We supply amplifiers and motors to builders of machine tools and handling axes. We need a flanged AC servo motor with a holding brake and an absolute encoder, for axes that must not drop when power fails.

1. Output: 1.8 kW, with 11.5 N m continuous at 1,500 rpm, 28.7 N m peak and 3,000 rpm at most.
2. Our amplifier gives 200 V three-phase, 16.7 A continuous and 42 A peak. The motor must reach its torque on that, warm as well as cold.
3. Mounting: 130 mm square face, pilot 110 h7 by 6 high, four 9 mm holes on a 145 mm circle.
4. Shaft end: 24 h6 by 40 long, tip 58 mm from the mounting face, keyway 8 wide, M5 thread in the end.
5. Shaft load: 980 N sideways at the tip together with 392 N along the shaft, for 15,000 hours at 1,500 rpm.
6. The brake holds 19.6 N m without power. It opens on 24 V, plus or minus 10 %, and takes at most 1 A.
7. Position is known at switch-on. Turns are still counted with the power off, on the cabinet's 3.6 V battery.
8. Existing cables must fit: a four-pin power plug for shell 18-10, a two-pin bayonet brake plug and a ten-pin encoder plug. All leave on one side.
9. Room: 230 mm behind the mounting face and 120 mm above the shaft's centre on the plug side, otherwise within the 130 mm square. Mass at most 12.5 kg.
10. Coolant and dust: IP67 except where the shaft comes out. Some customers will add a standard shaft seal there. Air is 0 to 40 °C, with no cooling air supplied.
11. 20,000 a year, at a factory cost of about 180 US dollars.
12. We wind, machine, paint and assemble in-house. Suppliers cover plastics, rubber, sheet metal, forgings, castings of all kinds, powder metal, extrusions, springs, circuit boards and standard parts.

The designer's answer:

**What the shaft end asks of the bearings**

The tip load sets the bearings. Their centres lie 13 and 161 mm behind the mounting face, so the span is 148 mm and the overhang 71 mm. The front bearing takes 980 × 219 / 148 = 1,450 N, the rear one 470 N.

A 90 N wave washer preloads the pair and can add to the 392 N thrust. The front bearing's equivalent load is then about 0.56 × 1,450 + 1.78 × 482 = 1,670 N. A 6206, rated near 19.5 kN, lasts about 17,700 h at 1,500 rpm. The slimmer 6006, near 13.5 kN, would last about 5,900 h at the same load, so it loses.

The 6206 is the fixed bearing, with its outer ring clamped by a plate and its inner ring held between a collar and a circlip. A 6204 floats at the rear, so that heat can lengthen the shaft.

The shaft is C45. The nominal bending stress is highest at the shoulder of the 24 mm end: 980 × 40 / 1,357 mm³ = 29 MPa, and a 1 mm fillet eases that corner. The front circlip groove sees 980 × 63 / 2,297 mm³ = 27 MPa, which its sharp corner may treble to about 80 MPa. This steel bears about 250 MPa in rotating bending.

**Torque from a short winding**

A distributed winding is the first candidate. With ten poles, each of its turns would run about 31 mm round the stator at a radius of 49 mm before going back, and the coils would cross. I wind one coil on each of twelve teeth 11 mm wide instead. The end turns then stay within 11 mm of the stack, and a needle can wind them in place.

Each coil has 36 turns of 1.1 mm wire. Two in series and two such pairs in parallel make a phase. I estimate 0.70 N m per ampere with cold magnets, which gives 11.7 N m at 16.7 A. The back voltage at 3,000 rpm is about 128 V, inside the 200 V supply.

The rotor carries twenty NdFeB magnets in two rows. Twelve slots and ten poles cog every 6 degrees, so the rows are offset by 3 degrees to oppose each other. Glue and a 0.25 mm glass band hold the magnets and leave a running gap of 0.55 mm.

**Cores from one strip**

Twelve separate stator segments would nest better in the strip and allow fuller slots, but they need a second die and a joining step. The cost aim decides for whole rings. The rotor sheet is stamped from the waste disc of the 83.6 mm stator bore, and both are interlocked into packs in the die. The price is a lane of 2.3 mm left open in each slot for the needle. A T-shaped wedge later closes the slot and parts the two coils.

**A body in three lengths**

A single die-cast pot would need draft over the frame's 80 mm, about 1.4 mm a side at one degree, all to be machined away. An extruded 6063 frame has a constant wall, and can be sawn to other lengths if the range grows. The front bracket, rear housing and encoder cover have pockets, bosses and connector seats, so they are die-cast in A380. At 20,000 a year their dies pay. Machining is kept to faces, seats and holes.

The stator is shrunk into the frame with 0.2 mm of interference. Aluminium outgrows steel by about 0.11 mm here at 100 °C. At the loose end of the tolerances 0.035 mm is left, or roughly 1 MPa of pressure. That carries 0.15 × 1 × π × 120 × 60 × 60 = 200 N m, against 28.7. At 120 °C almost nothing would be left, so the seat must be tighter unless the frame is shown to stay cooler.

The shrink stretches the frame, so its spigot seats are finished with the stator in, true to the stator's bore.

**Where the brake goes**

Ahead of the rotor, the brake's leads would have to pass the winding. Behind the rear bearing, its 45 mm length would move the code disc from about 14 mm to nearly 60 mm beyond the bearing. It therefore sits between rotor and rear bearing, and the encoder stays close to its support.

Nine springs of 90 N press an armature on a friction disc, which bears on a fixed plate. With two faces, a mean radius of 42 mm and a friction of 0.35, it holds 2 × 810 × 0.042 × 0.35 = 23.8 N m. The required 19.6 N m needs a friction of 0.29.

The body is soft magnetic powder metal, pressed with its coil pocket and lobes. The disc slides on a splined hub that is pressed and keyed on the shaft. Three ground spacers set a gap of 0.2 mm and take the armature's torque.

The coil takes 19.5 W, or 0.81 A, at 24 V when cold. Hot and at 21.6 V, I estimate a pull of 1,420 N across the new gap, against 810 N of springs.

**Knowing the angle**

A reflective glass disc 44 mm across faces a sensor at 2 mm. Disc, sensor and board fit in a shallow cover. The disc's hub sits on a 1:10 taper, which centres it without play, and a pin clocks it to the magnets. A ring magnet on the same hub is meant for counting turns on the battery, but the board has no sensor for it in the model yet.

**Keeping coolant out**

O-rings 1.5 mm thick lie on both frame spigots and under the cover. In the frame joints they are squeezed from 1.5 to 1.15 mm, or 23 %. Flat nitrile gaskets lie under the three connectors, and the round brake connector has its own O-ring. A 45 mm bore round the 28 mm part of the shaft is left ready for the customer's seal.

**Leads**

The power and brake connectors stand on a stepped box on the rear housing, and the encoder connector on the cover behind them. Three phase leads rise from a ring-shaped connection board, and the earth lead goes to a bright spot face in the casting. Every lead has a loop, so that its connector can be lifted for soldering.

**Putting it together**

1. The front bearing is clamped in its bracket. The wound stator, shrunk into the frame, is screwed on with four M6.
2. The rotor is built and balanced. The finished brake slides on its spline, and the rear bearing is pressed on by its inner ring.
3. This group enters the rear housing. The brake is screwed fast, wired and tried before the motor is closed.
4. The rotor runs into the stator between centres, so that the magnets cannot snap across. Shaft and front bearing are pressed together with the inner ring backed by a sleeve.
5. The encoder goes on last, and its zero is stored with the motor driven.

The encoder can be reached by removing four cover screws. The brake cannot: the rear bearing must come off first. I accept that for the short encoder overhang.

**Check against the brief**

- Output: cold, 11.7 N m at 16.7 A and about 29 N m at 42 A, to be tested. **Missed warm:** at 100 °C the magnets are about 10 % weaker, which leaves 0.63 × 16.7 = 10.5 N m continuous and 0.9 × 29 = 26 N m peak. More turns of thinner wire would recover it, at the cost of heat and voltage margin. A longer stack heats less, so before release it must grow from 60 to 73 mm: 10.5 × 73 / 60 = 12.8 N m and 26 × 73 / 60 = 31.6 N m warm, a tenth above the need and to be tested. The peak sums leave out saturation, which must be worked out before the length is fixed. The motor then reaches 220 mm behind the face and about 12.1 kg, with about 156 V at 3,000 rpm, about 15 % more copper loss at the same current and a higher material cost. The model still has the 60 mm stack.
- Speed: at 3,000 rpm the back voltage is 128 V of 200 V, or 156 V with the longer stack; the winding's drop under load is to be worked out and tested.
- Mounting face and shaft end: met, with 130 mm square, pilot 110 h7 × 6, four 9 mm holes on 145 mm, end 24 h6 × 40, tip at 58 mm, keyway 8 mm and M5.
- Bearing life: about 17,700 h against 15,000 h by fatigue. The grease's life at running heat is still to be worked out.
- Brake: 23.8 N m by calculation, with friction to be tested. Current is 0.9 A at 26.4 V and 20 °C, but about 0.97 A at 0 °C, so the coil's resistance is to be tested against the 1 A limit. Release is to be tested: across a gap worn to 0.4 mm I estimate only 870 N of pull, so the wear allowed must be worked out.
- Absolute position and battery counting: disc, sensor, magnet and battery leads are provided. The board's counting circuit is still to be designed, and both functions are to be tested.
- Cables: the three connectors are of the kinds asked for and all leave on one side. Their pin order is to be tested on existing cables.
- Room: met without the cable plugs, 207 of 230 mm behind the face, 104.7 of 120 mm above the centre, and within 130 mm. A mated power plug is likely to pass 120 mm: the buyer must say whether it counts, and if so the connector must sit lower.
- Mass: met as drawn, 11 of 12.5 kg. The longer stack's 12.1 kg would still be within the limit, to be confirmed once it is modelled.
- IP67: to be tested. The land under the power and brake gaskets is only 2 mm wide at its narrowest. At the shaft only the bearing's own seal protects the motor, until the customer fits a seal in the bore provided.
- Heat: to be tested. With about 0.15 ohm in a warm phase, copper loss is 3 × 16.7² × 0.15 = 125 W, and the encoder board may reach 100 °C, so it needs 125 °C parts. Iron loss and the open brake's coil come on top, and the winding's temperature in 40 °C air must be worked out.
- Cost: not costed, so 180 US dollars isn't shown; parts and work must be priced before release. The shared core die, the castings and the pressed brake body serve it.

Still open: the brake's spline and forks leave the held shaft about 0.5 degrees of play. The buyer must say whether a hanging axis may sag so far; if not, they need closer fits.

design.py (build123d, millimetres) builds the pieces and their assembly, and ends with product, the parts list, where each made piece names the folder of its shop programs. Its other words: bodies: what moves as one, the first standing still; joins: how the copies of a body hold; joints: a tree, each at 0 in the pose drawn; after: joints that move first; stops: copies that meet at the end of a range; springs: their two ends; cables: drawn only; order: each copy with the way it comes from, and how far; show: about six seconds of the product at work; stands: false if it is held, hung or bolted down; mounted: what a wall, door or bench holds; in_place: wound, tied or threaded where it sits; yearly: how many are made in a year; spec: the ratings, loads, sizes and flows of such a product; drives: what moves each axis; tools: tool points with their payload; tolerances: datums, sizes and fits that matter, by piece. Part 1 of 2:

FILE: design.py
"""AC servo motor, 130 mm flange, 1.8 kW, 11.5 N m, with holding brake and absolute encoder."""

import functools
import math

from build123d import *


# Pieces are drawn about the motor's axis Z, shaft end toward +Z, connectors toward +Y.
# A name that ends in _Z is a station on that axis, counted from the flange face.
STOCK = 0.5  # left on the machined faces of the die castings
LEAD = 0.5  # lead-in chamfers
SPIGOT_PLAY, PILOT_PLAY = 0.02, 0.12  # off the diameter: the spigots that line up the bearings (H7/h6), and the pilots of brake and cover
PIN_FIT = 0.02  # the holes of pressed pins are reamed so much under size
STATOR_BAND, FRAME_BAND = (-0.055, 0.055), (-0.035, 0)  # under and over the drawn size: the stator's rim, and its seat 120 M7
CORE_BAND, JOURNAL_BAND = (-0.05, 0.016), (-0.008, 0.001)  # the rotor packs' bore, and the journals k5
PITCH = {3: 0.5, 4: 0.7, 5: 0.8, 6: 1}
CLEAR = {3: 3.4, 4: 4.5, 6: 6.6}
POINT = 140  # drill point
QUARTERS = (0, 90, 180, 270)
ON_FLOOR = (Align.CENTER, Align.CENTER, Align.MIN)

# Front bracket: 130 servo flange, pilot 110 h7, four holes of 9 on PCD 145
FLANGE, FLANGE_T, FLANGE_CORNER = 130, 12, 23
PILOT_R, PILOT_H, PILOT_RELIEF = 55, 6, 0.25
MOUNT_R, MOUNT_D = 72.5, 9
JACK_ANGLE, JACK_SINK = 37.5, 4.8
RECESS_R, HUB_R, SPOKE_W, SPOKE_H, SPOKE_ANGLES = 49.5, 32.5, 10, 4, (30, 150, 270)
SEAL_R, SEAL_Z, THROAT_R = 22.5, -2, 20.75  # seat for the optional shaft seal, left empty
TIE_R, TIE_ANGLE, TIE_TAP = 68, 60, 15
NOTCH_W, NOTCH_DEEP = 12, 7
FLOOR_Z, ROOM_Z, RELIEF_R, BOSS_R = -4, -3.2, 27, 35
PLATE_R, PLATE_T, PLATE_SCREW_R, PLATE_TAP = 41, 2, 36, 9.5
SPIGOT_R, SPIGOT_IN, SPIGOT_L = 61.2, 58.6, 5
CORD, GLAND_DEEP, GLAND_W, GLAND_AT = 1.5, 1.15, 2, 1.2  # O-rings, squeezed 23 %

# Frame
FRAME_Z, FRAME_L, FRAME_R, RAIL_TOP = -18, 80, 64, 64.6
WIDE_RAIL, NARROW_RAIL = (28, 40.5), (-38, -25.5)
WIDE_GROOVE, NARROW_GROOVE = (3, 3.5, 1.8, 1.2), (2, 5.3, 3.5, 4.5)  # count, pitch, width, depth
EXTRUDED_R, SHOULDER_R = 58.8, 59.3

# Rear housing; lengths run back from its joint face
HOUSING_Z, HOUSING_L = FRAME_Z - FRAME_L, 73
DRUM_R, DRUM_END_R, DRUM_L = 63.6, 61.2, 39
NECK_R, NECK_L, CONE_R = 54.5, 64, (59.5, 57)
FIN_PITCH, FIN_FIRST, FINS, FIN_ROOT, FIN_TIP, FIN_L, FIN_R = 6, -21, 10, 2.7, 1.7, 67, 60.4
LUG_L, EAR_L, WEB_TOP, FLUTE_R, FLUTE_END_R = 10.5, 5, 64.3, 5.6, (8.4, 8.4, 8.4, 7.3)
BOX_W, BOX_TOP = 46, 73
TOWER, TOWER_TOP, TOWER_AT = 35, 82, 18.5
LEDGE_TOP, EARTH_AT, EARTH_SPOT = 64, (3.4, 26.5), 11  # the earth tag lies on a bright spot face
BRAKE_PAD, BRAKE_PAD_AT, BRAKE_PAD_HOLES, BRAKE_SOCKET_X = (44, 24), 51.5, (37, 18), -10
NECK_WALL, POWER_WELL, BRAKE_WELL, SCREW_BOSS_R = 3.5, 31, (39, 20), 2.7
END_R, END_SPIGOT_R, END_SPIGOT_L, END_HOLE_R = 44.5, 41.5, 3, 14
POCKET_R, POCKET_FLOOR, END_SCREW_R = (26.8, 37.7), 59.5, 32
BRAKE_SCREW_ANGLES, BASE_SCREW_ANGLES = (90, 210, 330), (30, 150, 270)
BRAKE_SEAT_R, BRAKE_SEAT_L, BRAKE_SEAT_LEAD = 49, 10, 3
DOWEL_D, DOWEL_L, DOWEL_IN, DOWEL_ANGLE, DOWEL_PLAY = 4, 8, 5, 60, 0.1  # clocks the brake

# Encoder cover; lengths run back from its joint face
COVER_Z, COVER_L, COVER_R, COVER_END_R, COVER_WALL, COVER_FLANGE = HOUSING_Z - HOUSING_L, 36, 39.8, 38.8, 2.6, 7
COVER_SCREW_R, COVER_SCREW_ANGLE, COVER_EAR, COVER_EAR_TOP, COVER_TAP = 50, 30, (18.5, 32.5), 48.5, 8
PAD, PAD_X, PAD_AT, PAD_TOP, PAD_HOLES, PAD_WELL_R = 25, 17.5, 23, 42, 18, 8
GROUND_AT, GROUND_TOP, GROUND_BOSS_R, GROUND_TAP = (0, -20), 23, 3.75, 9.5  # a boss inside takes the frame ground

# Connectors, all sealed: power in the MS3102 shell 18-10P (1-1/8-18 UNEF); brake and encoder of shell size 10
GASKET_T, GASKET_SET, SOCKET_TAP = 1, 0.8, 7.2
POWER_FLANGE, POWER_FLANGE_T, POWER_HOLES, POWER_D, POWER_TOP, PIN_PITCH, CUP_END = 35, 2.8, 27, 28.6, 104.7, 6.8, 77
SOCKET_D, SOCKET_H, SOCKET_FLANGE_T, SOCKET_PLATE_T, SOCKET_BODY, SOCKET_TAIL = 15, 8.5, 2, 1.5, 12, 8
SOCKET_FLAT, SOCKET_CORD, SOCKET_GLAND = 5.5, 1, (1.3, 0.78)
WASHERS_T, LOCK_WASHER_T = 1.2, 1

# Cores: one die takes a rotor and a stator sheet from the same strip, and interlocks them into packs by half-sheared dimples.
# It gauges the strip and counts sheets to the pack's height, within 0.25; a pierced end sheet parts one pack from the next.
SHEET, SHEETS, STACK_Z = 0.5, 120, -30
STACK = SHEET * SHEETS
DIMPLE_D, DIMPLE_H, STATOR_DIMPLE_R, ROTOR_DIMPLE_R = 1.6, 0.3, 57.8, 27

# Stator, 12 slots
TEETH, STATOR_R, BORE_R = 12, 60, 41.8
SHRINK_FIT = 0.2  # 0.09 is left at 100 C and 0.06 at 120 C; at -20 C the frame bears 120 MPa
TOOTH_W, SHOE, YOKE, SLOT_MOUTH, PEG_AT, PEG_D = 11, 43, 54.5, 3, 56.3, 2.2  # a slot reaches from SHOE to YOKE along its middle
LINER_T, LINER_BEND, LINER_PROUD = 0.25, 0.25, 2
WEDGE_W, WEDGE_T, WEDGE_FIN, WEDGE_PLAY = 8, 0.5, 0.8, 0.1  # laps each lip of the liner by 2.5; its fin parts the coils
SADDLE_H, CHEEK_H = 3.2, 11
COIL_BUILD = ((43.5, 4.7), (52.7, 7.15), (54.2, 1.55))  # along the tooth: 61 mm2, filled to 65 % over the enamel, beside a lane of 2.3 for the needle
WIRE_D, WIRE_HOLE, WIRE_END = 1.1, 1.35, (46, 4)
RING_BOARD_R, BOARD_T, PHASE_R, PHASE_ANGLES = (42.2, 56.5), 1.6, 53, (60, 90, 120)
SLOT_ANGLES = [360 / TEETH * k for k in range(TEETH)]
TOOTH_ANGLES = [a + 180 / TEETH for a in SLOT_ANGLES]

# Rotor, 10 poles in two offset rows
POLES, ROW_OFFSET, CORE_R, MAGNET_R, MAGNET_EDGE, RIB_W, RIB_H, BAND_T = 10, 3, 37, 41, 1.6, 1.2, 0.8, 0.25
MAGNET_L = STACK / 2 - 0.5  # shorter than the lowest pack, so that the balance plates bear on the core
BALANCE_R, BALANCE_T, CORE_SEAT, CORE_FIT = 39.5, 2, 32, 0.04
BALANCE_BORE = CORE_SEAT - 0.02  # tighter than the core, as the plates grow more than the shaft when hot
TAB_DEEP, TAB_PLAY = 2, 0.15  # a tab clocks each pack; the rear one is turned over, which offsets its row

# Shaft: end 24 h6 x 40 with a keyway for a key 8 x 7 (DIN 6885) and an M5 centre
TIP_Z, END_D, END_L, END_FILLET, SHOULDER_D = 58, 24, 40, 1, 28
KEYWAY_W, KEYWAY_DEEP, KEYWAY_L, KEYWAY_TURN, TIP_TAP, TIP_SINK = 8, 4, 29, 20, 12, 3.2
FRONT_BEARING, FRONT_BEARING_Z = (30, 62, 16), -5  # 6206
REAR_BEARING, REAR_BEARING_Z, WAVE_H = (20, 47, 14), -154, 2.2  # 6204
JOURNAL_FIT, COLLAR_D, HUB_SEAT, HUB_FIT, WAIST_D = 0.01, 38, 25, 0.02, 24.8
STUB_D, STUB_Z, STUB_L, STUB_TAP, STUB_TAPER = 10, -169, 9, 8, 1 / 10  # the taper centres the code wheel
FRONT_CLIP, HUB_CLIP = (28.6, 1.5, 5, 3.5), (23.9, 1.2, 4.4, 3)  # DIN 471: groove, thickness, lug, back
KEY_W, KEY_L, KEY_DEEP = 6, 14, 3.5

# Brake: 9 springs of 90 N, two faces at a mean radius of 42 and a friction of 0.35 hold 23.8 N m; the rated 19.6 need 0.29.
# The coil gives 810 ampere-turns cold. At 120 C and 21.6 V it gives 520, which pull 1420 N across the new gap and 870 N across a worn one of 0.4.
# Spline and forks leave the braked shaft 0.5 degrees of play.
BRAKE_Z, BRAKE_L, BRAKE_R, BRAKE_BORE_R, BRAKE_TAP, BRAKE_BACK_TAP = -121.5, 31.5, 50, 14, 7.4, 6.6
LOBE_R, LOBE_W, LOBE_L = 55, 20, 10.5  # three lobes carry the spacers outside the disc
COIL_POCKET, COIL_POCKET_DEEP, LEAD_SLOT_W, LEAD_SLOT_ANGLE = (28, 40.5), 22, 4, 105
AIR_GAP, ARMATURE_T, DISC_T, FIXED_T, FIXED_BORE_R, FORK_PLAY = 0.2, 5.8, 4, 3.8, 27, 0.2
SPACER_R, SPACER_D, SPACER_BORE, SPACER_ANGLES = 50.5, 7, 4.2, (30, 150, 270)
SPACER_L = AIR_GAP + ARMATURE_T + DISC_T
SPRING_D, SPRING_WIRE, SPRING_COILS, SPRING_FREE, SPRING_POCKET, SPRING_POCKET_D = 7, 1.2, 7, 23, 17, 7.4
SPRING_R, SPRING_ANGLES = (COIL_POCKET[1] + BRAKE_R) / 2, [a for a in range(0, 360, 30) if a not in SPACER_ANGLES]
DISC_R, LINING_R, DISC_BOSS_R, DISC_BOSS_H, HUB_Z, HUB_L = 46, 38, 25.5, 11, -96, 17
SPLINE_TEETH, SPLINE_MODULE, SPLINE_ANGLE, SPLINE_PLAY, SPLINE_LEAD = 20, 2, 30, 0.1, 1.2  # involute, ISO 4156 with flat roots
SPLINE_R = SPLINE_TEETH * SPLINE_MODULE / 2
HUB_SPLINE, DISC_SPLINE = (SPLINE_R - 1.5, SPLINE_R + 1), (SPLINE_R - 0.9, SPLINE_R + 1.5)
DISC_RELIEF, BOBBIN_L, BOBBIN_WALL = 0.4, 20.5, 1

# Encoder
BASE_Z, BASE_T, BASE_R, BASE_H, POST_R, POST_ANGLES = COVER_Z - END_SPIGOT_L, 2.5, 26, 12, 27.5, (90, 210, 330)
BASE_PEG_AT, BASE_PEG_D, BOARD_PEG_D, PEG_PLAY = (0, 17.8), 3, 2, 0.04  # base and board each fit one way only
CODE_Z, CODE_R, CODE_BORE_R, CODE_T, CODE_HUB_R, CODE_SEAT_R = -182, 22, 6, 1, 10, 12
CODE_HUB_Z = STUB_Z - 1  # clear of the shoulder, so that the screw draws the taper tight
CODE_HUB_L = CODE_HUB_Z - CODE_Z + CODE_T
TAPER_FIT = 0.04  # the hub is bored so much under size, so that it comes to its place with the screw tight
INDEX_D, INDEX_L, INDEX_Z, INDEX_TIP_R, INDEX_WAY_W, INDEX_WAY_R = 2, 6, -174, 3.8, 2.05, 3.5  # a pin in a keyway clocks the code wheel to the magnets
TURN_MAGNET_R, TURN_MAGNET_T = 8, 1.5
ENCODER_BOARD_R, SENSOR_AT, HEADER_AT = 32, (0, -18), (-14, 14)  # on the board


def polar(r, angle):
    return r * math.cos(math.radians(angle)), r * math.sin(math.radians(angle))


def circle_of(r, first, angles=QUARTERS):
    return [polar(r, first + a) for a in angles]


def corners(w, h):
    return [(sx * w / 2, sy * h / 2) for sx, sy in ((1, 1), (-1, 1), (-1, -1), (1, -1))]


TIE_HOLES, MOUNT_HOLES, JACK_HOLES = circle_of(TIE_R, TIE_ANGLE), circle_of(MOUNT_R, 45), circle_of(MOUNT_R, JACK_ANGLE)
CORE_PIN_R, STUB_CORE_AT, RAIL_CORES, HUB_CORES = 1.4, (57.4, 32), circle_of(64, 54.3), circle_of(RELIEF_R, 0, SPOKE_ANGLES)
CORNER_CORES = [p for r, a in ((65.9, -18.5), (65.9, 18.5), (65.9, 40.5), (65.9, 48.5), (74.5, 52.5)) for p in circle_of(r, a)]
PHASE_PADS = circle_of(PHASE_R, 0, PHASE_ANGLES)
PLATE_HOLES, COVER_HOLES = circle_of(PLATE_SCREW_R, 45), circle_of(COVER_SCREW_R, COVER_SCREW_ANGLE)
BRAKE_HOLES, BASE_HOLES = circle_of(END_SCREW_R, 0, BRAKE_SCREW_ANGLES), circle_of(END_SCREW_R, 0, BASE_SCREW_ANGLES)
SPACER_HOLES, SPRING_HOLES, POST_HOLES = circle_of(SPACER_R, 0, SPACER_ANGLES), circle_of(SPRING_R, 0, SPRING_ANGLES), circle_of(POST_R, 0, POST_ANGLES)
STATOR_DIMPLES, ROTOR_DIMPLES = circle_of(STATOR_DIMPLE_R, 0, SLOT_ANGLES[::2]), circle_of(ROTOR_DIMPLE_R, 45)
DOWEL_AT, BOARD_PEGS = polar(END_SCREW_R, DOWEL_ANGLE), circle_of(BASE_R - 0.5, 0, (0, 180))


def level(z):
    return Plane.XY.offset(z)


def deck(x, y, z):
    """A connector's seat: its normal points up, its y toward the rear."""
    return Plane((x, y, z), x_dir=(1, 0, 0), z_dir=(0, 1, 0))


def outline(points, plane=Plane.XZ):
    """A closed sketch through points; a third number rounds that corner. On XZ it is half a section, (r, z)."""
    with BuildSketch(plane) as sketch:
        Polygon(*[p[:2] for p in points], align=None)
        for x, y, radius in (p for p in points if len(p) == 3):
            fillet(sketch.vertices().sort_by_distance((x, y, 0))[0], radius)
    return sketch.sketch


def band(r0, r1, z0, z1):
    return outline([(r0, z0), (r1, z0), (r1, z1), (r0, z1)])


def drill_depth(d, deep):
    """To the drill's tip, for a thread of that depth."""
    return deep + 2 * PITCH[d] + (d - PITCH[d]) / 2 / math.tan(math.radians(POINT / 2))


@functools.cache
def tapped(d, deep):
    """A blind tapped hole below z = 0."""
    core = (d - PITCH[d]) / 2
    with BuildPart() as hole:
        revolve(outline([(0, 0), (d / 2, 0), (d / 2, -deep), (core, -deep), (core, -deep - 2 * PITCH[d]), (0, -drill_depth(d, deep))]), Axis.Z)
    return hole.part


def spigot_line(face, way):
    """Spigot with O-ring groove that enters the frame, from its tip to the joint face."""
    r, root = SPIGOT_R - SPIGOT_PLAY / 2, SPIGOT_R - GLAND_DEEP
    steps = [(r - LEAD, SPIGOT_L), (r, SPIGOT_L - LEAD), (r, GLAND_AT + GLAND_W), (root, GLAND_AT + GLAND_W), (root, GLAND_AT), (r, GLAND_AT), (r, 0)]
    return [(x, face + way * z) for x, z in steps]


# Front bracket

PLATE_Z = FRONT_BEARING_Z - FRONT_BEARING[2]
BOSS_Z = PLATE_Z + 0.2  # even the narrowest outer ring stands proud, so that the plate clamps it
PILOT_LINE = [(PILOT_R - LEAD, PILOT_H), (PILOT_R, PILOT_H - LEAD), (PILOT_R, 1.2), (PILOT_R - PILOT_RELIEF, 0.8), (PILOT_R - PILOT_RELIEF, 0)]
SEAL_BORE = [(SEAL_R + 1, PILOT_H), (SEAL_R, PILOT_H - 1), (SEAL_R, SEAL_Z), (THROAT_R, SEAL_Z)]
FRONT_BORE = [(FRONT_BEARING[1] / 2 + LEAD, BOSS_Z), (FRONT_BEARING[1] / 2, BOSS_Z + LEAD), (FRONT_BEARING[1] / 2, FRONT_BEARING_Z),
              (RELIEF_R, FRONT_BEARING_Z), (RELIEF_R, FLOOR_Z), (THROAT_R, FLOOR_Z)]


def front_pins():
    """What is cored from the flange face: notches for the heads of the tie screws, and the mounting holes."""
    with BuildPart() as pins:
        with BuildSketch(level(STOCK)):
            with PolarLocations(0, 4):
                with Locations((TIE_HOLES[0][0], TIE_HOLES[0][1] + 5)):
                    SlotCenterToCenter(10, NOTCH_W + 0.4, rotation=90)
        extrude(amount=-NOTCH_DEEP - STOCK, taper=3.5)
        with BuildSketch(level(STOCK)):
            with Locations(*MOUNT_HOLES):
                Circle(MOUNT_D / 2 - 0.25)
        extrude(amount=-FLANGE_T - STOCK, taper=2.5)
    return pins.part


def pilot_recess():
    """The ring between hub and pilot: three spokes part it into pockets, blended all round."""
    w = SPOKE_W / 2
    spoke = outline([(-w - 0.4, -1), (w + 0.4, -1), (w, SPOKE_H), (-w, SPOKE_H)], Plane.YZ.offset(HUB_R - 3))
    with BuildPart() as recess:
        revolve(outline([(HUB_R, PILOT_H), (HUB_R + 0.4, 0), (RECESS_R - 0.4, 0), (RECESS_R, PILOT_H)]), Axis.Z)
        for angle in SPOKE_ANGLES:
            extrude(Rot(Z=angle) * spoke, RECESS_R - HUB_R + 4, dir=(*polar(1, angle), 0), mode=Mode.SUBTRACT)
        fillet(recess.edges().filter_by_position(Axis.Z, SPOKE_H / 2 - 0.5, SPOKE_H / 2 + 0.5), 2.2)
        fillet(recess.edges().group_by(Axis.Z)[0], 1.5)
    return recess.part


@functools.cache
def front_casting():
    joint, tip, seat = FRAME_Z - STOCK, FRAME_Z - SPIGOT_L - STOCK, FRONT_BEARING[1] / 2
    with BuildPart() as casting:
        with BuildSketch(level(STOCK)):
            RectangleRounded(FLANGE, FLANGE, FLANGE_CORNER)
        extrude(amount=-FLANGE_T - STOCK, taper=1)
        with BuildSketch(level(-FLANGE_T)):  # stubs that carry on the frame's rails
            with PolarLocations(0, 4):
                for x0, x1 in (WIDE_RAIL, NARROW_RAIL):
                    with Locations(((x0 + x1) / 2, RAIL_TOP + 0.1)):
                        RectangleRounded(x1 - x0 + 0.6, 18, 1.5, align=(Align.CENTER, Align.MAX))
        extrude(amount=joint + FLANGE_T, taper=1.5)
        revolve(outline([(0, PILOT_H), (PILOT_R + 0.3, PILOT_H), (PILOT_R + STOCK, STOCK), (FRAME_R + 0.4, -FLANGE_T), (FRAME_R + 0.2, joint),
                         (SPIGOT_R + STOCK, joint), (SPIGOT_R + 0.3, tip), (0, tip)]), Axis.Z)
        # recess in the pilot, and the room for the end turns
        add(pilot_recess(), mode=Mode.SUBTRACT)
        revolve(outline([(0, tip), (SPIGOT_IN, tip), (SPIGOT_IN - 0.7, ROOM_Z, 1), (BOSS_R + 0.7, ROOM_Z, 1), (BOSS_R, BOSS_Z - STOCK), (0, BOSS_Z - STOCK)]), Axis.Z, mode=Mode.SUBTRACT)
        for angle in range(0, 360, 60):  # ribs
            rib = [(-1.9, FLOOR_Z + 1), (-1.4, -15), (1.4, -15), (1.9, FLOOR_Z + 1)]
            extrude(Rot(Z=angle) * outline(rib, Plane.YZ.offset(BOSS_R - 1)), SPIGOT_IN - BOSS_R + 2, dir=(*polar(1, angle), 0))
        with BuildSketch(level(FLOOR_Z + 1)):
            with Locations(*PLATE_HOLES):
                Circle(4.7)
        extrude(amount=BOSS_Z - STOCK - FLOOR_Z - 1, taper=2.2)
        revolve(outline([(0, PILOT_H), (SEAL_R - 0.3, PILOT_H), (SEAL_R - 0.75, SEAL_Z + STOCK), (THROAT_R - 0.35, SEAL_Z + STOCK), (THROAT_R - 0.7, FLOOR_Z - STOCK),
                         (RELIEF_R - 3.2, FLOOR_Z - STOCK), (RELIEF_R - 2.9, SEAL_Z, 0.8), (RELIEF_R - 0.8, SEAL_Z, 0.8), (RELIEF_R - 0.4, FRONT_BEARING_Z - STOCK),
                         (seat - 0.85, FRONT_BEARING_Z - STOCK), (seat - 0.25, BOSS_Z - STOCK), (0, BOSS_Z - STOCK)]), Axis.Z, mode=Mode.SUBTRACT)
        add(front_pins(), mode=Mode.SUBTRACT)
        with BuildSketch(level(joint)):
            with Locations(*TIE_HOLES):
                Circle(CLEAR[6] / 2 - 0.25)
        extrude(amount=-joint - NOTCH_DEEP, taper=2.7, mode=Mode.SUBTRACT)
        with BuildSketch(level(joint)):  # the other four stubs are cored
            with PolarLocations(0, 4):
                with Locations(STUB_CORE_AT):
                    SlotOverall(11, 4.2, rotation=103)
        extrude(amount=FLOOR_Z - joint, taper=2.5, mode=Mode.SUBTRACT)
        for z, places, deep in ((joint, RAIL_CORES, 8.5), (-FLANGE_T, CORNER_CORES + JACK_HOLES, 8), (FRONT_BEARING_Z - STOCK, HUB_CORES, 6)):
            with BuildSketch(level(z)):  # pins that lighten the heavy places from behind
                with Locations(*places):
                    Circle(CORE_PIN_R)
            extrude(amount=deep, taper=3, mode=Mode.SUBTRACT)
        with BuildSketch(level(ROOM_Z)):
            with PolarLocations((HUB_R + RECESS_R + 1) / 2, 3, SPOKE_ANGLES[0]):
                SlotOverall(9, 4.6)
        extrude(amount=SPOKE_H, taper=5, mode=Mode.SUBTRACT)
    return casting.part


def make_front_bracket():
    tip = FRAME_Z - SPIGOT_L
    with BuildPart() as bracket:
        add(front_casting())
        revolve(outline([*PILOT_LINE, (FLANGE, 0), (FLANGE, PILOT_H)]), Axis.Z, mode=Mode.SUBTRACT)
        revolve(outline([(0, tip), *spigot_line(FRAME_Z, -1), (FLANGE, FRAME_Z), (FLANGE, tip - 1), (0, tip - 1)]), Axis.Z, mode=Mode.SUBTRACT)
        revolve(outline([(0, PILOT_H), *SEAL_BORE, *FRONT_BORE[::-1], (PLATE_R + 2, BOSS_Z), (PLATE_R + 2, tip), (0, tip)]), Axis.Z, mode=Mode.SUBTRACT)
        for places, d in ((MOUNT_HOLES, MOUNT_D), (TIE_HOLES, CLEAR[6])):
            with Locations(*places):
                Hole(d / 2)
        with Locations(*JACK_HOLES):
            CounterSinkHole(2, JACK_SINK / 2, counter_sink_angle=90)
        with Locations(*[Location((x, y, BOSS_Z), (180, 0, 0)) for x, y in PLATE_HOLES]):
            add(tapped(4, PLATE_TAP), mode=Mode.SUBTRACT)
    return bracket.part


def make_bearing_plate():
    with BuildPart() as plate:
        with BuildSketch():
            Circle(PLATE_R)
            Circle(RELIEF_R, mode=Mode.SUBTRACT)
            with Locations(*PLATE_HOLES):
                Circle(CLEAR[4] / 2, mode=Mode.SUBTRACT)
        extrude(amount=PLATE_T)
    return plate.part


# Frame

FRAME_MOUTH = [(SPIGOT_R + 0.4, 0), (SPIGOT_R, -1), (SPIGOT_R, -SPIGOT_L - 0.5)]  # eases the O-ring in
FRAME_REAR = [(r, -z - FRAME_L) for r, z in (*FRAME_MOUTH, (STATOR_R, -SPIGOT_L - 2.2))]  # and leads the stator in


def frame_section():
    with BuildSketch() as section:
        Circle(FRAME_R)
        with PolarLocations(0, 4):
            for (x0, x1), (count, pitch, wide, deep) in ((WIDE_RAIL, WIDE_GROOVE), (NARROW_RAIL, NARROW_GROOVE)):
                with Locations(((x0 + x1) / 2, RAIL_TOP)):
                    Rectangle(x1 - x0, 18, align=(Align.CENTER, Align.MAX))
                    with GridLocations(pitch, 0, count, 1):
                        Rectangle(wide, 2 * deep, mode=Mode.SUBTRACT)
        fillet([v for v in section.vertices() if abs(v.Y) > 1], 0.5)
    return section.sketch


def make_frame():
    stop = STACK_Z - FRAME_Z
    with BuildPart() as frame:
        extrude(frame_section(), -FRAME_L)
        revolve(outline([(0, 0), *FRAME_MOUTH, (SHOULDER_R, FRAME_MOUTH[-1][1]), (SHOULDER_R, stop), (STATOR_R, stop), *FRAME_REAR[::-1], (0, -FRAME_L)]), Axis.Z, mode=Mode.SUBTRACT)
        with Locations(*TIE_HOLES):
            Hole((6 - PITCH[6]) / 2)
            with Locations((0, 0, 0), (0, 0, -FRAME_L)):
                Cylinder(3, 2 * TIE_TAP, mode=Mode.SUBTRACT)
    return frame.part


# Rear housing

BRAKE_FLOOR = BRAKE_Z - BRAKE_L - HOUSING_Z
WAVE_Z = REAR_BEARING_Z - REAR_BEARING[2] - WAVE_H
HOUSING_END = -HOUSING_L - END_SPIGOT_L
COVER_SINK = END_SPIGOT_L + 0.15
REAR_SPIGOT = spigot_line(0, 1)
HOUSING_BORE = [(BRAKE_SEAT_R + BRAKE_SEAT_LEAD / 2, BRAKE_FLOOR + BRAKE_SEAT_L), (BRAKE_SEAT_R, BRAKE_FLOOR + BRAKE_SEAT_L - BRAKE_SEAT_LEAD), (BRAKE_SEAT_R, BRAKE_FLOOR),
                (REAR_BEARING[1] / 2 + LEAD, BRAKE_FLOOR), (REAR_BEARING[1] / 2, BRAKE_FLOOR - LEAD), (REAR_BEARING[1] / 2, WAVE_Z - HOUSING_Z), (END_HOLE_R, WAVE_Z - HOUSING_Z)]
END_BORE = [(END_HOLE_R + LEAD, HOUSING_END), (END_HOLE_R, HOUSING_END + LEAD)]
END_LINE = [(END_SPIGOT_R - GLAND_W, HOUSING_END), (END_SPIGOT_R - GLAND_W, -HOUSING_L - COVER_SINK + GLAND_DEEP),
            (END_SPIGOT_R - PILOT_PLAY / 2, -HOUSING_L - COVER_SINK + GLAND_DEEP), (END_SPIGOT_R - PILOT_PLAY / 2, -HOUSING_L)]


def ears_sketch(z, grow):
    """The four square ears by which housing and cover are screwed together."""
    with BuildSketch(level(z)) as sketch:
        with PolarLocations(0, 4):
            with Locations((COVER_EAR_TOP + grow, sum(COVER_EAR) / 2)):
                RectangleRounded(22, COVER_EAR[1] - COVER_EAR[0] + 2 * grow, 2, align=(Align.MAX, Align.CENTER))
    return sketch.sketch


def fin_bank():
    """Ten fins on each side, set round like a pinwheel, and one more toward +X; on top the box takes the place of most."""
    blade = outline([(-FIN_ROOT / 2, -DRUM_L), (-FIN_TIP / 2, -FIN_L, 0.6), (FIN_TIP / 2, -FIN_L, 0.6), (FIN_ROOT / 2, -DRUM_L)], Plane.YZ.offset(20)).face()
    with BuildPart() as fins:
        for angle in QUARTERS:
            row = [FIN_FIRST + k * FIN_PITCH for k in range(-1 if angle == 0 else 0, FINS)]
            extrude([Rot(Z=angle) * Pos(Y=y) * blade for y in row if angle != 90 or y > BOX_W / 2], DRUM_R - 20, dir=(*polar(1, angle), 0))
        revolve(outline([(END_R - 2, -DRUM_L), (DRUM_END_R, -DRUM_L), (FIN_R, -FIN_L - 1), (END_R - 2, -FIN_L - 1)]), Axis.Z, mode=Mode.INTERSECT)
    return fins.part


def cone_sectors():
    """The smooth shoulders between the banks of fins."""
    with BuildPart() as cones:
        with BuildSketch(level(-DRUM_L)):
            with PolarLocations(0, 4):
                with Locations((-FIN_FIRST, FIN_FIRST + (FINS - 1) * FIN_PITCH)):
                    Rectangle(DRUM_R, DRUM_R, align=Align.MIN)
        extrude(amount=DRUM_L - NECK_L)
        revolve(outline([(END_R, -DRUM_L), (CONE_R[0], -DRUM_L), (CONE_R[1], -NECK_L, 1), (END_R, -NECK_L)]), Axis.Z, mode=Mode.INTERSECT)
    return cones.part


@functools.cache
def housing_room():
    """The room for brake and bearing, as cast: six ribs centre the brake, and a channel under the box takes its leads."""
    tip, floor, seat, foot, gutter = SPIGOT_L + STOCK, BRAKE_FLOOR + STOCK, REAR_BEARING[1] / 2, WAVE_Z - HOUSING_Z + STOCK, NECK_WALL - NECK_L
    wall = NECK_R - NECK_WALL
    with BuildPart() as room:
        revolve(outline([(0, tip), (SPIGOT_IN, tip), (SPIGOT_IN - 1, 5 - DRUM_L, 2), (wall + 0.7, 3 - DRUM_L, 2), (wall, gutter, 1.2), (POCKET_R[1] + 3.8, gutter, 1.2),
                         (POCKET_R[1] + 3.3, floor), (seat - 0.25, floor), (seat - 0.85, foot), (END_HOLE_R - 0.35, foot), (END_HOLE_R - 0.7, HOUSING_END - STOCK),
                         (0, HOUSING_END - STOCK)]), Axis.Z)
        with BuildSketch(level(gutter)):
            with PolarLocations(BRAKE_SEAT_R - 0.9, 6):
                RectangleRounded(6, 4.4, 1.2, align=(Align.MIN, Align.CENTER))
        extrude(amount=BRAKE_FLOOR + BRAKE_SEAT_L - 1 - gutter, taper=2.5, mode=Mode.SUBTRACT)
        with BuildPart():
            revolve(outline([(END_R, -DRUM_L / 2), (SPIGOT_IN - 0.8, -DRUM_L / 2), (SPIGOT_IN - 1.7, gutter - 0.5, 1.2), (END_R, gutter - 0.5)]), Axis.Z)
            w = BOX_W / 2 - NECK_WALL
            extrude(outline([(w + 1.2, 0), (w - 0.3, -NECK_L), (0.3 - w, -NECK_L), (-w - 1.2, 0)]), BOX_TOP, dir=(0, 1, 0), mode=Mode.INTERSECT)
        with BuildSketch(level(gutter + 2)):  # the roots of the ears are cored
            with PolarLocations(END_R - 0.6, 4, COVER_SCREW_ANGLE + 5):
                SlotOverall(12, 4.6, rotation=90)
        extrude(amount=-11.5, taper=2.8)
    return room.part


@functools.cache
def housing_wells():
    """The shafts under the two receptacles, between their screw bosses; the first keeps a ledge with a boss for the earth screw."""
    with BuildPart() as wells:
        for top, at, size, holes in ((TOWER_TOP, TOWER_AT, (POWER_WELL,) * 2, (POWER_HOLES,) * 2), (BOX_TOP, BRAKE_PAD_AT, BRAKE_WELL, BRAKE_PAD_HOLES)):
            extrude(deck(0, top + STOCK, -at) * well_sketch(size, holes), NECK_R - 1.5 - top - STOCK, taper=1.7)
        for x, top, wide in ((0, LEDGE_TOP - 2, 23.5), (EARTH_AT[0], LEDGE_TOP + STOCK, EARTH_SPOT + 1)):
            with BuildSketch(deck(x, top - 15, -TOWER_AT - 2)):
                Rectangle(wide, POWER_WELL / 2, align=(Align.CENTER, Align.MIN))
            extrude(amount=15, taper=4, mode=Mode.SUBTRACT)
    return wells.part


def well_sketch(size, holes):
    """A cross that clears four screw bosses."""
    with BuildSketch() as well:
        Rectangle(size[0], holes[1] - 2 * SCREW_BOSS_R)
        Rectangle(holes[0] - 2 * SCREW_BOSS_R, size[1])
        fillet(well.vertices(), 1.2)
    return well.sketch


def box_pins():
    with BuildPart() as pins:  # two cored holes behind the tower
        with BuildSketch(deck(0, BOX_TOP + STOCK, -TOWER_AT - TOWER / 2 - 1.3)):
            with GridLocations(BRAKE_PAD_HOLES[0], 0, 2, 1):
                Circle(1.7)
        extrude(amount=-11, taper=2.8)
    return pins.part


@functools.cache
def rear_casting():
    tip, end = SPIGOT_L + STOCK, HOUSING_END - STOCK
    with BuildPart() as casting:
        revolve(outline([(0, tip), (SPIGOT_R + 0.3, tip), (SPIGOT_R + STOCK, STOCK), (DRUM_R, STOCK), (DRUM_END_R, -DRUM_L), (NECK_R, -DRUM_L, 1), (NECK_R - 0.8, -NECK_L, 1),
                         (END_R + 0.3, -NECK_L, 1), (END_R, -HOUSING_L - STOCK), (END_SPIGOT_R + STOCK, -HOUSING_L - STOCK), (END_SPIGOT_R + 0.3, end), (0, end)]), Axis.Z)
        add(fin_bank())
        add(cone_sectors())
        for (x, y), end_r in zip(TIE_HOLES, FLUTE_END_R):  # flutes behind the screw heads
            with Locations((x, y, -DRUM_L)):
                Cone(end_r, FLUTE_R, DRUM_L - LUG_L + 1, align=ON_FLOOR, mode=Mode.SUBTRACT)
        for (x0, x1), top, long in ((WIDE_RAIL, FLANGE / 2, LUG_L), (NARROW_RAIL, FLANGE / 2, EAR_L), ((NARROW_RAIL[1] - 2, WIDE_RAIL[0] + 2), WEB_TOP, EAR_L - 0.4)):
            with BuildSketch(level(STOCK)):  # screw lugs, ears, and the webs between them
                with PolarLocations(0, 4):
                    with Locations(((x0 + x1) / 2, top)):
                        RectangleRounded(x1 - x0 + 0.8, 19, 1.2, align=(Align.CENTER, Align.MAX))
            extrude(amount=-long - STOCK, taper=1.5)
        extrude(ears_sketch(-DRUM_L, 0.5), DRUM_L - HOUSING_L - STOCK, taper=0.8)
        # stepped connector box
        w = BOX_W / 2
        with BuildPart() as box:  # its sides draw to the rear, its front draws upward
            extrude(outline([(w + 0.4, -STOCK), (w - 0.4, NECK_L, 2), (0.4 - w, NECK_L, 2), (-w - 0.4, -STOCK)], deck(0, BOX_TOP, 0)), BOX_TOP - END_R - 1, dir=(0, -1, 0))
            extrude(outline([(BOX_TOP, (TOWER + 1) / 2 - TOWER_AT), (BOX_TOP, 1), (END_R, 1), (END_R, 0.2)], Plane.YZ), BOX_W, both=True, mode=Mode.SUBTRACT)
            fillet([e for e in box.faces().sort_by(Axis.Z)[-1].edges() if abs(e.center().X) > 1], 1.5)
        with BuildSketch(deck(0, BOX_TOP, -TOWER_AT)):
            RectangleRounded(TOWER + 1, TOWER + 1, 3)
        extrude(amount=TOWER_TOP + STOCK - BOX_TOP, taper=2.5)
        with BuildSketch(deck(0, BOX_TOP, -BRAKE_PAD_AT)):
            RectangleRounded(*BRAKE_PAD, 2.5)
        extrude(amount=STOCK, taper=15)
        add([housing_room(), housing_wells(), box_pins()], mode=Mode.SUBTRACT)
        for places, r, deep in ((TIE_HOLES, CLEAR[6] / 2 - 0.25, LUG_L + STOCK), ([polar(63.2, a) for a in (73, 107)], CORE_PIN_R, 8)):
            with BuildSketch(level(STOCK)):  # lugs and the corners of the box are cored from the joint face
                with Locations(*places):
                    Circle(r)
            extrude(amount=-deep, taper=2.8, mode=Mode.SUBTRACT)
        # pocket for the heads of the brake's screws, with three bosses for the encoder
        revolve(outline([(POCKET_R[0], end), (POCKET_R[0] + 0.7, -POCKET_FLOOR, 0.8), (POCKET_R[1] - 0.7, -POCKET_FLOOR, 0.8), (POCKET_R[1], end)]), Axis.Z, mode=Mode.SUBTRACT)
        with BuildSketch(level(1 - POCKET_FLOOR)):
            with PolarLocations(END_SCREW_R, 3, BASE_SCREW_ANGLES[0]):
                Rectangle(15, 7.4)
        extrude(amount=end + POCKET_FLOOR - 1, taper=2.4)
        with BuildSketch(level(-HOUSING_L - STOCK)):
            with Locations(*COVER_HOLES):
                Circle(CORE_PIN_R)
        extrude(amount=COVER_TAP, taper=3, mode=Mode.SUBTRACT)
    return casting.part


def make_rear_housing():
    with BuildPart() as housing:
        add(rear_casting())
        revolve(outline([(0, SPIGOT_L), *REAR_SPIGOT, (FLANGE, 0), (FLANGE, SPIGOT_L + 1), (0, SPIGOT_L + 1)]), Axis.Z, mode=Mode.SUBTRACT)
        revolve(outline([(0, HOUSING_BORE[0][1]), *HOUSING_BORE, *END_BORE[::-1], *END_LINE, (FLANGE, -HOUSING_L), (FLANGE, HOUSING_END - 1), (0, HOUSING_END - 1)]), Axis.Z, mode=Mode.SUBTRACT)
        for seat, size, holes in ((deck(0, TOWER_TOP, -TOWER_AT), (BOX_W, BOX_W), (POWER_HOLES, POWER_HOLES)), (deck(0, BOX_TOP, -BRAKE_PAD_AT), (BOX_W, BRAKE_PAD[1] + 2), BRAKE_PAD_HOLES)):
            with Locations(seat):
                Box(*size, 1, align=(Align.CENTER, Align.CENTER, Align.MIN), mode=Mode.SUBTRACT)
                with Locations(*corners(*holes)):
                    add(tapped(3, SOCKET_TAP), mode=Mode.SUBTRACT)
        with Locations(deck(EARTH_AT[0], LEDGE_TOP, -EARTH_AT[1])):
            Cylinder(2, 16, mode=Mode.SUBTRACT)
            Cylinder(EARTH_SPOT / 2, 1, align=ON_FLOOR, mode=Mode.SUBTRACT)
        with Locations(*TIE_HOLES):
            Cylinder(CLEAR[6] / 2, 2 * LUG_L + 1, mode=Mode.SUBTRACT)
        for places, z, hole in ((COVER_HOLES, -HOUSING_L, tapped(4, COVER_TAP)), (BASE_HOLES, HOUSING_END, tapped(3, SOCKET_TAP))):
            with Locations(*[Location((x, y, z), (180, 0, 0)) for x, y in places]):
                add(hole, mode=Mode.SUBTRACT)
        with Locations(*[(x, y, BRAKE_FLOOR) for x, y in BRAKE_HOLES]):
            Cylinder(CLEAR[4] / 2, 12, mode=Mode.SUBTRACT)
        for place, z, d in ((DOWEL_AT, BRAKE_FLOOR, DOWEL_D + DOWEL_PLAY), (BASE_PEG_AT, HOUSING_END, BASE_PEG_D)):
            with Locations((*place, z)):
                Cylinder(d / 2, 12, mode=Mode.SUBTRACT)
    return housing.part


# Encoder cover

COVER_BORE = [(END_SPIGOT_R + LEAD, 0), (END_SPIGOT_R, -LEAD), (END_SPIGOT_R, -COVER_SINK)]


def cover_room():
    """Half section of the cover's inside, as cast."""
    return [(0, STOCK), (END_SPIGOT_R - 0.3, STOCK), (END_SPIGOT_R - 0.6, STOCK - COVER_SINK), (COVER_R - COVER_WALL + 0.1, STOCK - COVER_SINK),
            (COVER_END_R - COVER_WALL, COVER_WALL - COVER_L, 1), (0, COVER_WALL - COVER_L)]


def cover_well():
    with BuildPart() as well:
        with BuildSketch(deck(PAD_X, PAD_TOP + STOCK, -PAD_AT)):
            Circle(PAD_WELL_R)
        extrude(amount=-18, taper=2.5)
    return well.part


def cover_hollow():
    """The inside, less a rib that backs the pad's inner screws and the boss for the frame ground."""
    x = PAD_X - PAD_HOLES / 2
    with BuildPart() as hollow:
        revolve(outline(cover_room()), Axis.Z)
        with BuildSketch(level(-COVER_L)):
            with Locations((x - 0.5, PAD_TOP - 10.6)):
                RectangleRounded(7.5, 10, 2.5, align=(Align.CENTER, Align.MIN))
        extrude(amount=PAD + 1, taper=2, mode=Mode.SUBTRACT)
        with BuildSketch(level(-COVER_L)):
            with Locations(GROUND_AT):
                Circle(GROUND_BOSS_R)
        extrude(amount=COVER_L - GROUND_TOP + STOCK, taper=2, mode=Mode.SUBTRACT)
    return hollow.part

@functools.cache
def cover_casting():
    with BuildPart() as casting:
        revolve(outline([(0, STOCK), (END_R, STOCK), (END_R - 0.3, -COVER_FLANGE, 1), (COVER_R, -COVER_FLANGE, 1), (COVER_END_R, -COVER_L, 1.5), (0, -COVER_L)]), Axis.Z)
        extrude(ears_sketch(STOCK, 0), -COVER_FLANGE - STOCK, taper=2)
        front, w = PAD / 2 - PAD_AT, PAD / 2
        with BuildPart():  # connector pad: its sides draw to the rear, its front draws upward
            extrude(outline([(w + 0.6, -w - 2), (w, w, 2), (-w, w, 2), (-w - 0.6, -w - 2)], deck(PAD_X, PAD_TOP + STOCK, -PAD_AT)), 22, dir=(0, -1, 0))
            extrude(outline([(PAD_TOP + 1, front), (PAD_TOP + 1, 0), (PAD_TOP - 23, 0), (PAD_TOP - 23, front + 1)], Plane.YZ), COVER_R, dir=(1, 0, 0), mode=Mode.SUBTRACT)
        add(cover_hollow(), mode=Mode.SUBTRACT)
        add(cover_well(), mode=Mode.SUBTRACT)
    return casting.part


def make_encoder_cover():
    with BuildPart() as cover:
        add(cover_casting())
        revolve(outline([(0, 1), (FLANGE, 1), (FLANGE, 0), *COVER_BORE, (0, -COVER_SINK)]), Axis.Z, mode=Mode.SUBTRACT)
        with Locations(*COVER_HOLES):
            Hole(CLEAR[4] / 2)
        with Locations(deck(PAD_X, PAD_TOP, -PAD_AT)):
            Box(PAD + 4, PAD + 4, 1, align=(Align.CENTER, Align.CENTER, Align.MIN), mode=Mode.SUBTRACT)
            with Locations(*corners(PAD_HOLES, PAD_HOLES)):
                add(tapped(3, SOCKET_TAP), mode=Mode.SUBTRACT)
        with Locations((*GROUND_AT, -GROUND_TOP)):
            Cylinder(GROUND_BOSS_R, 1, align=ON_FLOOR, mode=Mode.SUBTRACT)
            add(tapped(3, GROUND_TAP), mode=Mode.SUBTRACT)
    return cover.part


# Stator

HALF_SLOT = math.radians(180 / TEETH)


def slot_side(inset=0):
    """One side of the slot on +X, from its mouth to the yoke; with an inset, the inside of its liner."""
    flank = [(x, x * math.tan(HALF_SLOT) - (TOOTH_W / 2 + inset) / math.cos(HALF_SLOT), LINER_BEND + LINER_T - inset) for x in (SHOE + inset, YOKE - inset)]
    return [(SHOE + inset, SLOT_MOUTH / 2), *flank]


def both_sides(points):
    """A half outline, and back along its mirror image across X."""
    return [*points, *[(x, -y, *r) for x, y, *r in points[::-1]]]


def stator_slot():
    lip, *flank = slot_side()
    return outline(both_sides([(BORE_R - 1.5, SLOT_MOUTH / 2), (*lip, 0.3), *flank])[::-1], Plane.XY)


def interlocked(sketch, dimples, end):
    """One sheet of a pack: its dimples stand up into the next one; the end sheet has holes for them."""
    with BuildPart() as sheet:
        extrude(sketch, SHEET)
        with Locations(*dimples):
            if end:
                Hole(DIMPLE_D / 2)
            else:
                Cylinder(DIMPLE_D / 2, SHEET + DIMPLE_H, align=ON_FLOOR)
                Cylinder(DIMPLE_D / 2, DIMPLE_H, align=ON_FLOOR, mode=Mode.SUBTRACT)
    return sheet.part


def turned(points, angle):
    c, s = polar(1, angle)
    return [(x * c - y * s, x * s + y * c, *r) for x, y, *r in points]


def stator_sketch():
    with BuildSketch() as sketch:
        Circle(STATOR_R + SHRINK_FIT / 2)
        Circle(BORE_R, mode=Mode.SUBTRACT)
        with PolarLocations(0, TEETH):
            add(stator_slot(), mode=Mode.SUBTRACT)
        with PolarLocations(PEG_AT, TEETH, TOOTH_ANGLES[0]):
            Circle(PEG_D / 2, mode=Mode.SUBTRACT)
    return sketch.sketch


def make_stator_lamination():
    return interlocked(stator_sketch(), STATOR_DIMPLES, end=False)


def make_stator_end_lamination():
    return interlocked(stator_sketch(), STATOR_DIMPLES, end=True)


def make_slot_liner():
    with BuildPart() as liner:  # one folded film from lip to lip
        extrude(outline(both_sides(slot_side())[::-1] + both_sides(slot_side(LINER_T)), Plane.XY), STACK / 2 + LINER_PROUD, both=True)
    return liner.part


def wedge_section():
    foot, w, fin = SHOE + LINER_T, WEDGE_W / 2, WEDGE_FIN / 2
    return outline(both_sides([(YOKE - LINER_T - WEDGE_PLAY, fin), (foot + WEDGE_T, fin, 0.4), (foot + WEDGE_T, w), (foot, w)]), Plane.XY)


def make_slot_wedge():
    with BuildPart() as wedge:
        extrude(wedge_section(), STACK / 2 + LINER_PROUD, both=True)
    return wedge.part


def make_tooth_insulator():
    with BuildPart() as insulator:
        v = TOOTH_W / 2 - 0.05
        extrude(outline([(-v, 0), (v, 0), (v - 0.1, SADDLE_H, 1.5), (0.1 - v, SADDLE_H, 1.5)], Plane.YZ.offset(SHOE - 0.8)), YOKE - SHOE + 1.8, dir=(1, 0, 0))
        with BuildSketch():  # cheeks that keep the end turns off rotor and frame
            Circle(SHOE - 0.05)
            Circle(BORE_R, mode=Mode.SUBTRACT)
            Rectangle(SHOE, 18, align=(Align.MIN, Align.CENTER), mode=Mode.INTERSECT)
            with Locations((YOKE + 1.25, 0)):
                Rectangle(1.5, 18)
        extrude(amount=CHEEK_H, taper=0.6)
        with BuildSketch():
            with Locations((PEG_AT - 0.2, 0)):
                Rectangle(4.4, 6)
        extrude(amount=1.6, taper=2)
        with BuildSketch():
            with Locations((PEG_AT, 0)):
                Circle(PEG_D / 2 - 0.08)
        extrude(amount=-2.8, taper=1)
        with BuildSketch():  # cored from below
            with Locations(((SHOE + YOKE) / 2, 0)):
                RectangleRounded(YOKE - SHOE - 2, TOOTH_W - 3.2, 1)
        extrude(amount=SADDLE_H - 1.5, taper=3, mode=Mode.SUBTRACT)
    return insulator.part


def make_coil():
    wide, long, corner = TOOTH_W + 2 * LINER_T, STACK + 2 * SADDLE_H, SADDLE_H - LINER_PROUD
    with BuildPart() as coil:
        for at, build in COIL_BUILD:
            with BuildSketch(Plane.YZ.offset(at)):
                RectangleRounded(wide + 2 * build, long + 2 * build, corner + build)
        loft(ruled=True)
        with BuildSketch(Plane.YZ.offset(SHOE)):
            RectangleRounded(wide, long, corner)
        extrude(amount=YOKE - SHOE, mode=Mode.SUBTRACT)
        with BuildSketch(level(-long / 2 - 1)):  # start and finish of the wire
            with Locations(WIRE_END, (WIRE_END[0], -WIRE_END[1])):
                Circle(WIRE_D / 2)
        extrude(amount=SADDLE_H - CHEEK_H - BOARD_T)
    return coil.part


def make_connection_board():
    with BuildPart() as board:
        with BuildSketch():
            Circle(RING_BOARD_R[1])
            Circle(RING_BOARD_R[0], mode=Mode.SUBTRACT)
            with PolarLocations(WIRE_END[0], TEETH, TOOTH_ANGLES[0]):
                with GridLocations(0, 2 * WIRE_END[1], 1, 2):
                    Circle(WIRE_HOLE / 2, mode=Mode.SUBTRACT)
            with Locations(*PHASE_PADS):
                Circle(1.1, mode=Mode.SUBTRACT)
        extrude(amount=BOARD_T)
    return board.part


# Rotor

CORE_END_Z, TAIL_Z = STACK_Z - STACK - BALANCE_T - 2, STUB_Z - STUB_L


def stub_r(z):
    return (STUB_D - (STUB_Z - z) * STUB_TAPER) / 2


def shaft_steps():
    """Diameter, and the stations where it begins and ends, from the tip to the rear journal."""
    stations = [TIP_Z, TIP_Z - END_L, FRONT_BEARING_Z + 4.5, PLATE_Z, STACK_Z + BALANCE_T, CORE_END_Z, HUB_Z, HUB_Z - HUB_L - 4, REAR_BEARING_Z, STUB_Z]
    sizes = [END_D, SHOULDER_D, FRONT_BEARING[0] + JOURNAL_FIT, COLLAR_D, CORE_SEAT + CORE_FIT, 30, HUB_SEAT + HUB_FIT, WAIST_D, REAR_BEARING[0] + JOURNAL_FIT]
    return list(zip(sizes, stations, stations[1:]))


def step_end(d):
    """The radius at which a step's lead-in ends; that of the hub's seat runs out into the waist."""
    return max(d / 2 - LEAD, WAIST_D / 2) if d > WAIST_D else d / 2 - LEAD


CLIP_GROOVES = [(FRONT_CLIP[0], FRONT_BEARING_Z, FRONT_BEARING_Z + FRONT_CLIP[1] + 0.1), (HUB_CLIP[0], HUB_Z - HUB_L - HUB_CLIP[1] - 0.1, HUB_Z - HUB_L)]


def make_shaft():
    line = []
    for d, z0, z1 in shaft_steps():
        r = d / 2
        line += [(r - LEAD, z0), (r, z0 - LEAD)] if z0 >= PLATE_Z else [(r, z0)]
        line += [(r, z1 + LEAD), (step_end(d), z1)] if z0 <= PLATE_Z else [(r, z1, END_FILLET) if d == END_D else (r, z1)]
    with BuildPart() as shaft:
        revolve(outline([(0, TIP_Z), *line, (STUB_D / 2, STUB_Z), (stub_r(TAIL_Z + LEAD), TAIL_Z + LEAD), (stub_r(TAIL_Z) - LEAD, TAIL_Z), (0, TAIL_Z)]), Axis.Z)
        for d, z0, z1 in CLIP_GROOVES:
            revolve(band(d / 2, COLLAR_D, z0, z1), Axis.Z, mode=Mode.SUBTRACT)
        with BuildSketch(deck(0, END_D / 2 - KEYWAY_DEEP, TIP_Z)):
            SlotOverall(2 * KEYWAY_L, KEYWAY_W, rotation=90)
        with BuildSketch(deck(0, HUB_SEAT / 2 - KEY_DEEP, HUB_Z - HUB_L / 2)):
            SlotOverall(KEY_L, KEY_W, rotation=90)
        with BuildSketch(deck(0, CORE_SEAT / 2 - TAB_DEEP, (STACK_Z + HUB_Z) / 2)):
            SlotCenterToCenter(STACK_Z - HUB_Z, KEY_W, rotation=90)
        with BuildSketch(deck(0, INDEX_WAY_R, TAIL_Z)):
            SlotCenterToCenter(2 * (INDEX_Z + 1 - TAIL_Z), INDEX_WAY_W, rotation=90)
        extrude(amount=KEY_W, mode=Mode.SUBTRACT)
        with Locations((0, 0, TIP_Z)):
            add(tapped(5, TIP_TAP), mode=Mode.SUBTRACT)
            Cone(0, TIP_SINK, TIP_SINK, align=(Align.CENTER, Align.CENTER, Align.MAX), mode=Mode.SUBTRACT)
        with Locations(Location((0, 0, TAIL_Z), (180, 0, 0))):
            add(tapped(4, STUB_TAP), mode=Mode.SUBTRACT)
    return shaft.part


def rotor_sketch():
    with BuildSketch() as sketch:
        Circle(CORE_R)
        with PolarLocations(CORE_R, POLES, 180 / POLES - ROW_OFFSET / 2):  # ribs that place the magnets
            RectangleRounded(2 * RIB_H, RIB_W, 0.3)
        Circle(CORE_SEAT / 2, mode=Mode.SUBTRACT)
        with Locations((0, CORE_SEAT / 2 + TAB_PLAY)):
            RectangleRounded(KEY_W - TAB_PLAY, 2 * TAB_DEEP, 0.3)
    return sketch.sketch


def make_rotor_lamination():
    return interlocked(rotor_sketch(), ROTOR_DIMPLES, end=False)


def make_rotor_end_lamination():
    return interlocked(rotor_sketch(), ROTOR_DIMPLES, end=True)


def make_magnet():
    half, land = 180 / POLES - 1.05, 5
    with BuildPart() as magnet:
        with BuildSketch():
            with BuildLine():
                CenterArc((0, 0), CORE_R, -half, 2 * half)
                CenterArc((0, 0), MAGNET_R, -land, 2 * land)
                for s in (1, -1):  # the flanks fall away, against cogging
                    TangentArc(polar(MAGNET_R, s * land), polar(CORE_R + MAGNET_EDGE, s * half), tangent=polar(1, s * (land + 90)))
                    Line(polar(CORE_R, s * half), polar(CORE_R + MAGNET_EDGE, s * half))
            make_face()
        extrude(amount=MAGNET_L / 2, both=True)
    return magnet.part


def ring(r0, r1, long):
    with BuildPart() as part:
        revolve(band(r0, r1, 0, long), Axis.Z)
    return part.part


def make_magnet_band():
    return ring(MAGNET_R, MAGNET_R + BAND_T, STACK)


def make_balance_plate():
    r = BALANCE_BORE / 2
    with BuildPart() as plate:
        revolve(outline([(r, 0), (BALANCE_R, 0), (BALANCE_R, BALANCE_T), (r + LEAD, BALANCE_T), (r, BALANCE_T - LEAD)]), Axis.Z)
    return plate.part


# Brake

BRAKE_PILOT = [(r, z - BRAKE_L) for r, z in ((BRAKE_SEAT_R - PILOT_PLAY / 2 - 1, 0), (BRAKE_SEAT_R - PILOT_PLAY / 2, 1), (BRAKE_SEAT_R - PILOT_PLAY / 2, BRAKE_SEAT_L), (BRAKE_R, BRAKE_SEAT_L + 1))]
DOWEL_HOLE = DOWEL_IN + 1
DISC_MOUTH = [(DISC_SPLINE[1] + 0.3, DISC_BOSS_H), (DISC_SPLINE[0], DISC_BOSS_H - SPLINE_LEAD)]


def lobed_sketch():
    """The outline that body, armature and fixed plate share."""
    with BuildSketch() as sketch:
        with PolarLocations(0, 3, SPACER_ANGLES[0]):
            Rectangle(LOBE_R + 1, LOBE_W, align=(Align.MIN, Align.CENTER))
        Circle(LOBE_R, mode=Mode.INTERSECT)
        Circle(BRAKE_R)
        fillet([v for v in sketch.vertices() if abs(v.Y) > 1], 2)
    return sketch.sketch


def spline_sketch(r0, r1, play=0):
    """Involute teeth from r0 to r1, thinner by the play on the pitch circle."""
    base = SPLINE_R * math.cos(math.radians(SPLINE_ANGLE))
    involute = lambda r: math.tan(math.acos(base / r)) - math.acos(base / r)
    half = (math.pi * SPLINE_MODULE / 2 - play) / (2 * SPLINE_R) + involute(SPLINE_R)
    flanks = both_sides([polar(r, math.degrees(half - involute(r))) for r in (r0 - 0.2, SPLINE_R, r1)])
    with BuildSketch() as tooth:
        with BuildLine():
            ThreePointArc(*flanks[:3])
            ThreePointArc(flanks[2], (r1, 0), flanks[3])
            ThreePointArc(*flanks[3:])
            Line(flanks[-1], flanks[0])
        make_face()
    with BuildSketch() as sketch:
        Circle(r0)
        with PolarLocations(0, SPLINE_TEETH):
            add(tooth.sketch)
    return sketch.sketch


def coil_pocket_sketch():
    with BuildSketch() as sketch:
        Circle(COIL_POCKET[1])
        with PolarLocations(SPRING_R, 1, LEAD_SLOT_ANGLE):
            Rectangle(14, LEAD_SLOT_W)
        Circle(COIL_POCKET[0], mode=Mode.SUBTRACT)
    return sketch.sketch


def make_brake_body():
    with BuildPart() as body:
        revolve(outline([(0, 0), (0, -BRAKE_L), *BRAKE_PILOT, (BRAKE_R, 0)]), Axis.Z)
        extrude(lobed_sketch(), -LOBE_L)
        Hole(BRAKE_BORE_R)
        extrude(coil_pocket_sketch(), -COIL_POCKET_DEEP, mode=Mode.SUBTRACT)
        with Locations(*SPRING_HOLES):
            Hole(SPRING_POCKET_D / 2, SPRING_POCKET)
        with Locations(*SPACER_HOLES):
            add(tapped(4, BRAKE_TAP), mode=Mode.SUBTRACT)
        with Locations(*[Location((x, y, -BRAKE_L), (180, 0, 0)) for x, y in BRAKE_HOLES]):
            add(tapped(4, BRAKE_BACK_TAP), mode=Mode.SUBTRACT)
        with Locations((*DOWEL_AT, -BRAKE_L)):
            Cylinder((DOWEL_D - PIN_FIT) / 2, DOWEL_HOLE, align=ON_FLOOR, mode=Mode.SUBTRACT)
    return body.part


def winding_window():
    r0, r1 = COIL_POCKET[0] + 0.4 + BOBBIN_WALL, COIL_POCKET[1] - 0.2
    return [(r1, BOBBIN_WALL), (r0, BOBBIN_WALL + 0.3), (r0, BOBBIN_L - BOBBIN_WALL - 0.3), (r1, BOBBIN_L - BOBBIN_WALL)]


def make_brake_bobbin():
    r0, r1 = COIL_POCKET[0], COIL_POCKET[1] - 0.2
    with BuildPart() as bobbin:
        revolve(outline([(r0 + 0.4, 0), (r1, 0), *winding_window(), (r1, BOBBIN_L), (r0 + 0.2, BOBBIN_L)]), Axis.Z)
    return bobbin.part


def make_brake_coil():
    with BuildPart() as coil:
        revolve(outline(winding_window()), Axis.Z)
        Cylinder(COIL_POCKET[1] - 0.8, 2 * BOBBIN_L, mode=Mode.INTERSECT)
    return coil.part


def make_potting():
    return ring(*COIL_POCKET, COIL_POCKET_DEEP - BOBBIN_L - 0.5)


def make_armature():
    with BuildPart() as armature:
        with BuildSketch() as flat:
            add(lobed_sketch())
            with PolarLocations(SPACER_R + 5, 3, SPACER_ANGLES[0]):  # forks that slide on the spacers
                SlotCenterToCenter(10, SPACER_D + FORK_PLAY, mode=Mode.SUBTRACT)
            fillet([v for tip in circle_of(LOBE_R, 0, SPACER_ANGLES) for v in flat.vertices().sort_by_distance((*tip, 0))[:2]], 1.2)
            Circle(BRAKE_BORE_R, mode=Mode.SUBTRACT)
        extrude(amount=ARMATURE_T)
    return armature.part


def make_fixed_plate():
    with BuildPart() as plate:
        with BuildSketch():
            add(lobed_sketch())
            Circle(FIXED_BORE_R, mode=Mode.SUBTRACT)
        extrude(amount=FIXED_T)
        with Locations(*SPACER_HOLES):
            Hole(CLEAR[4] / 2)
    return plate.part
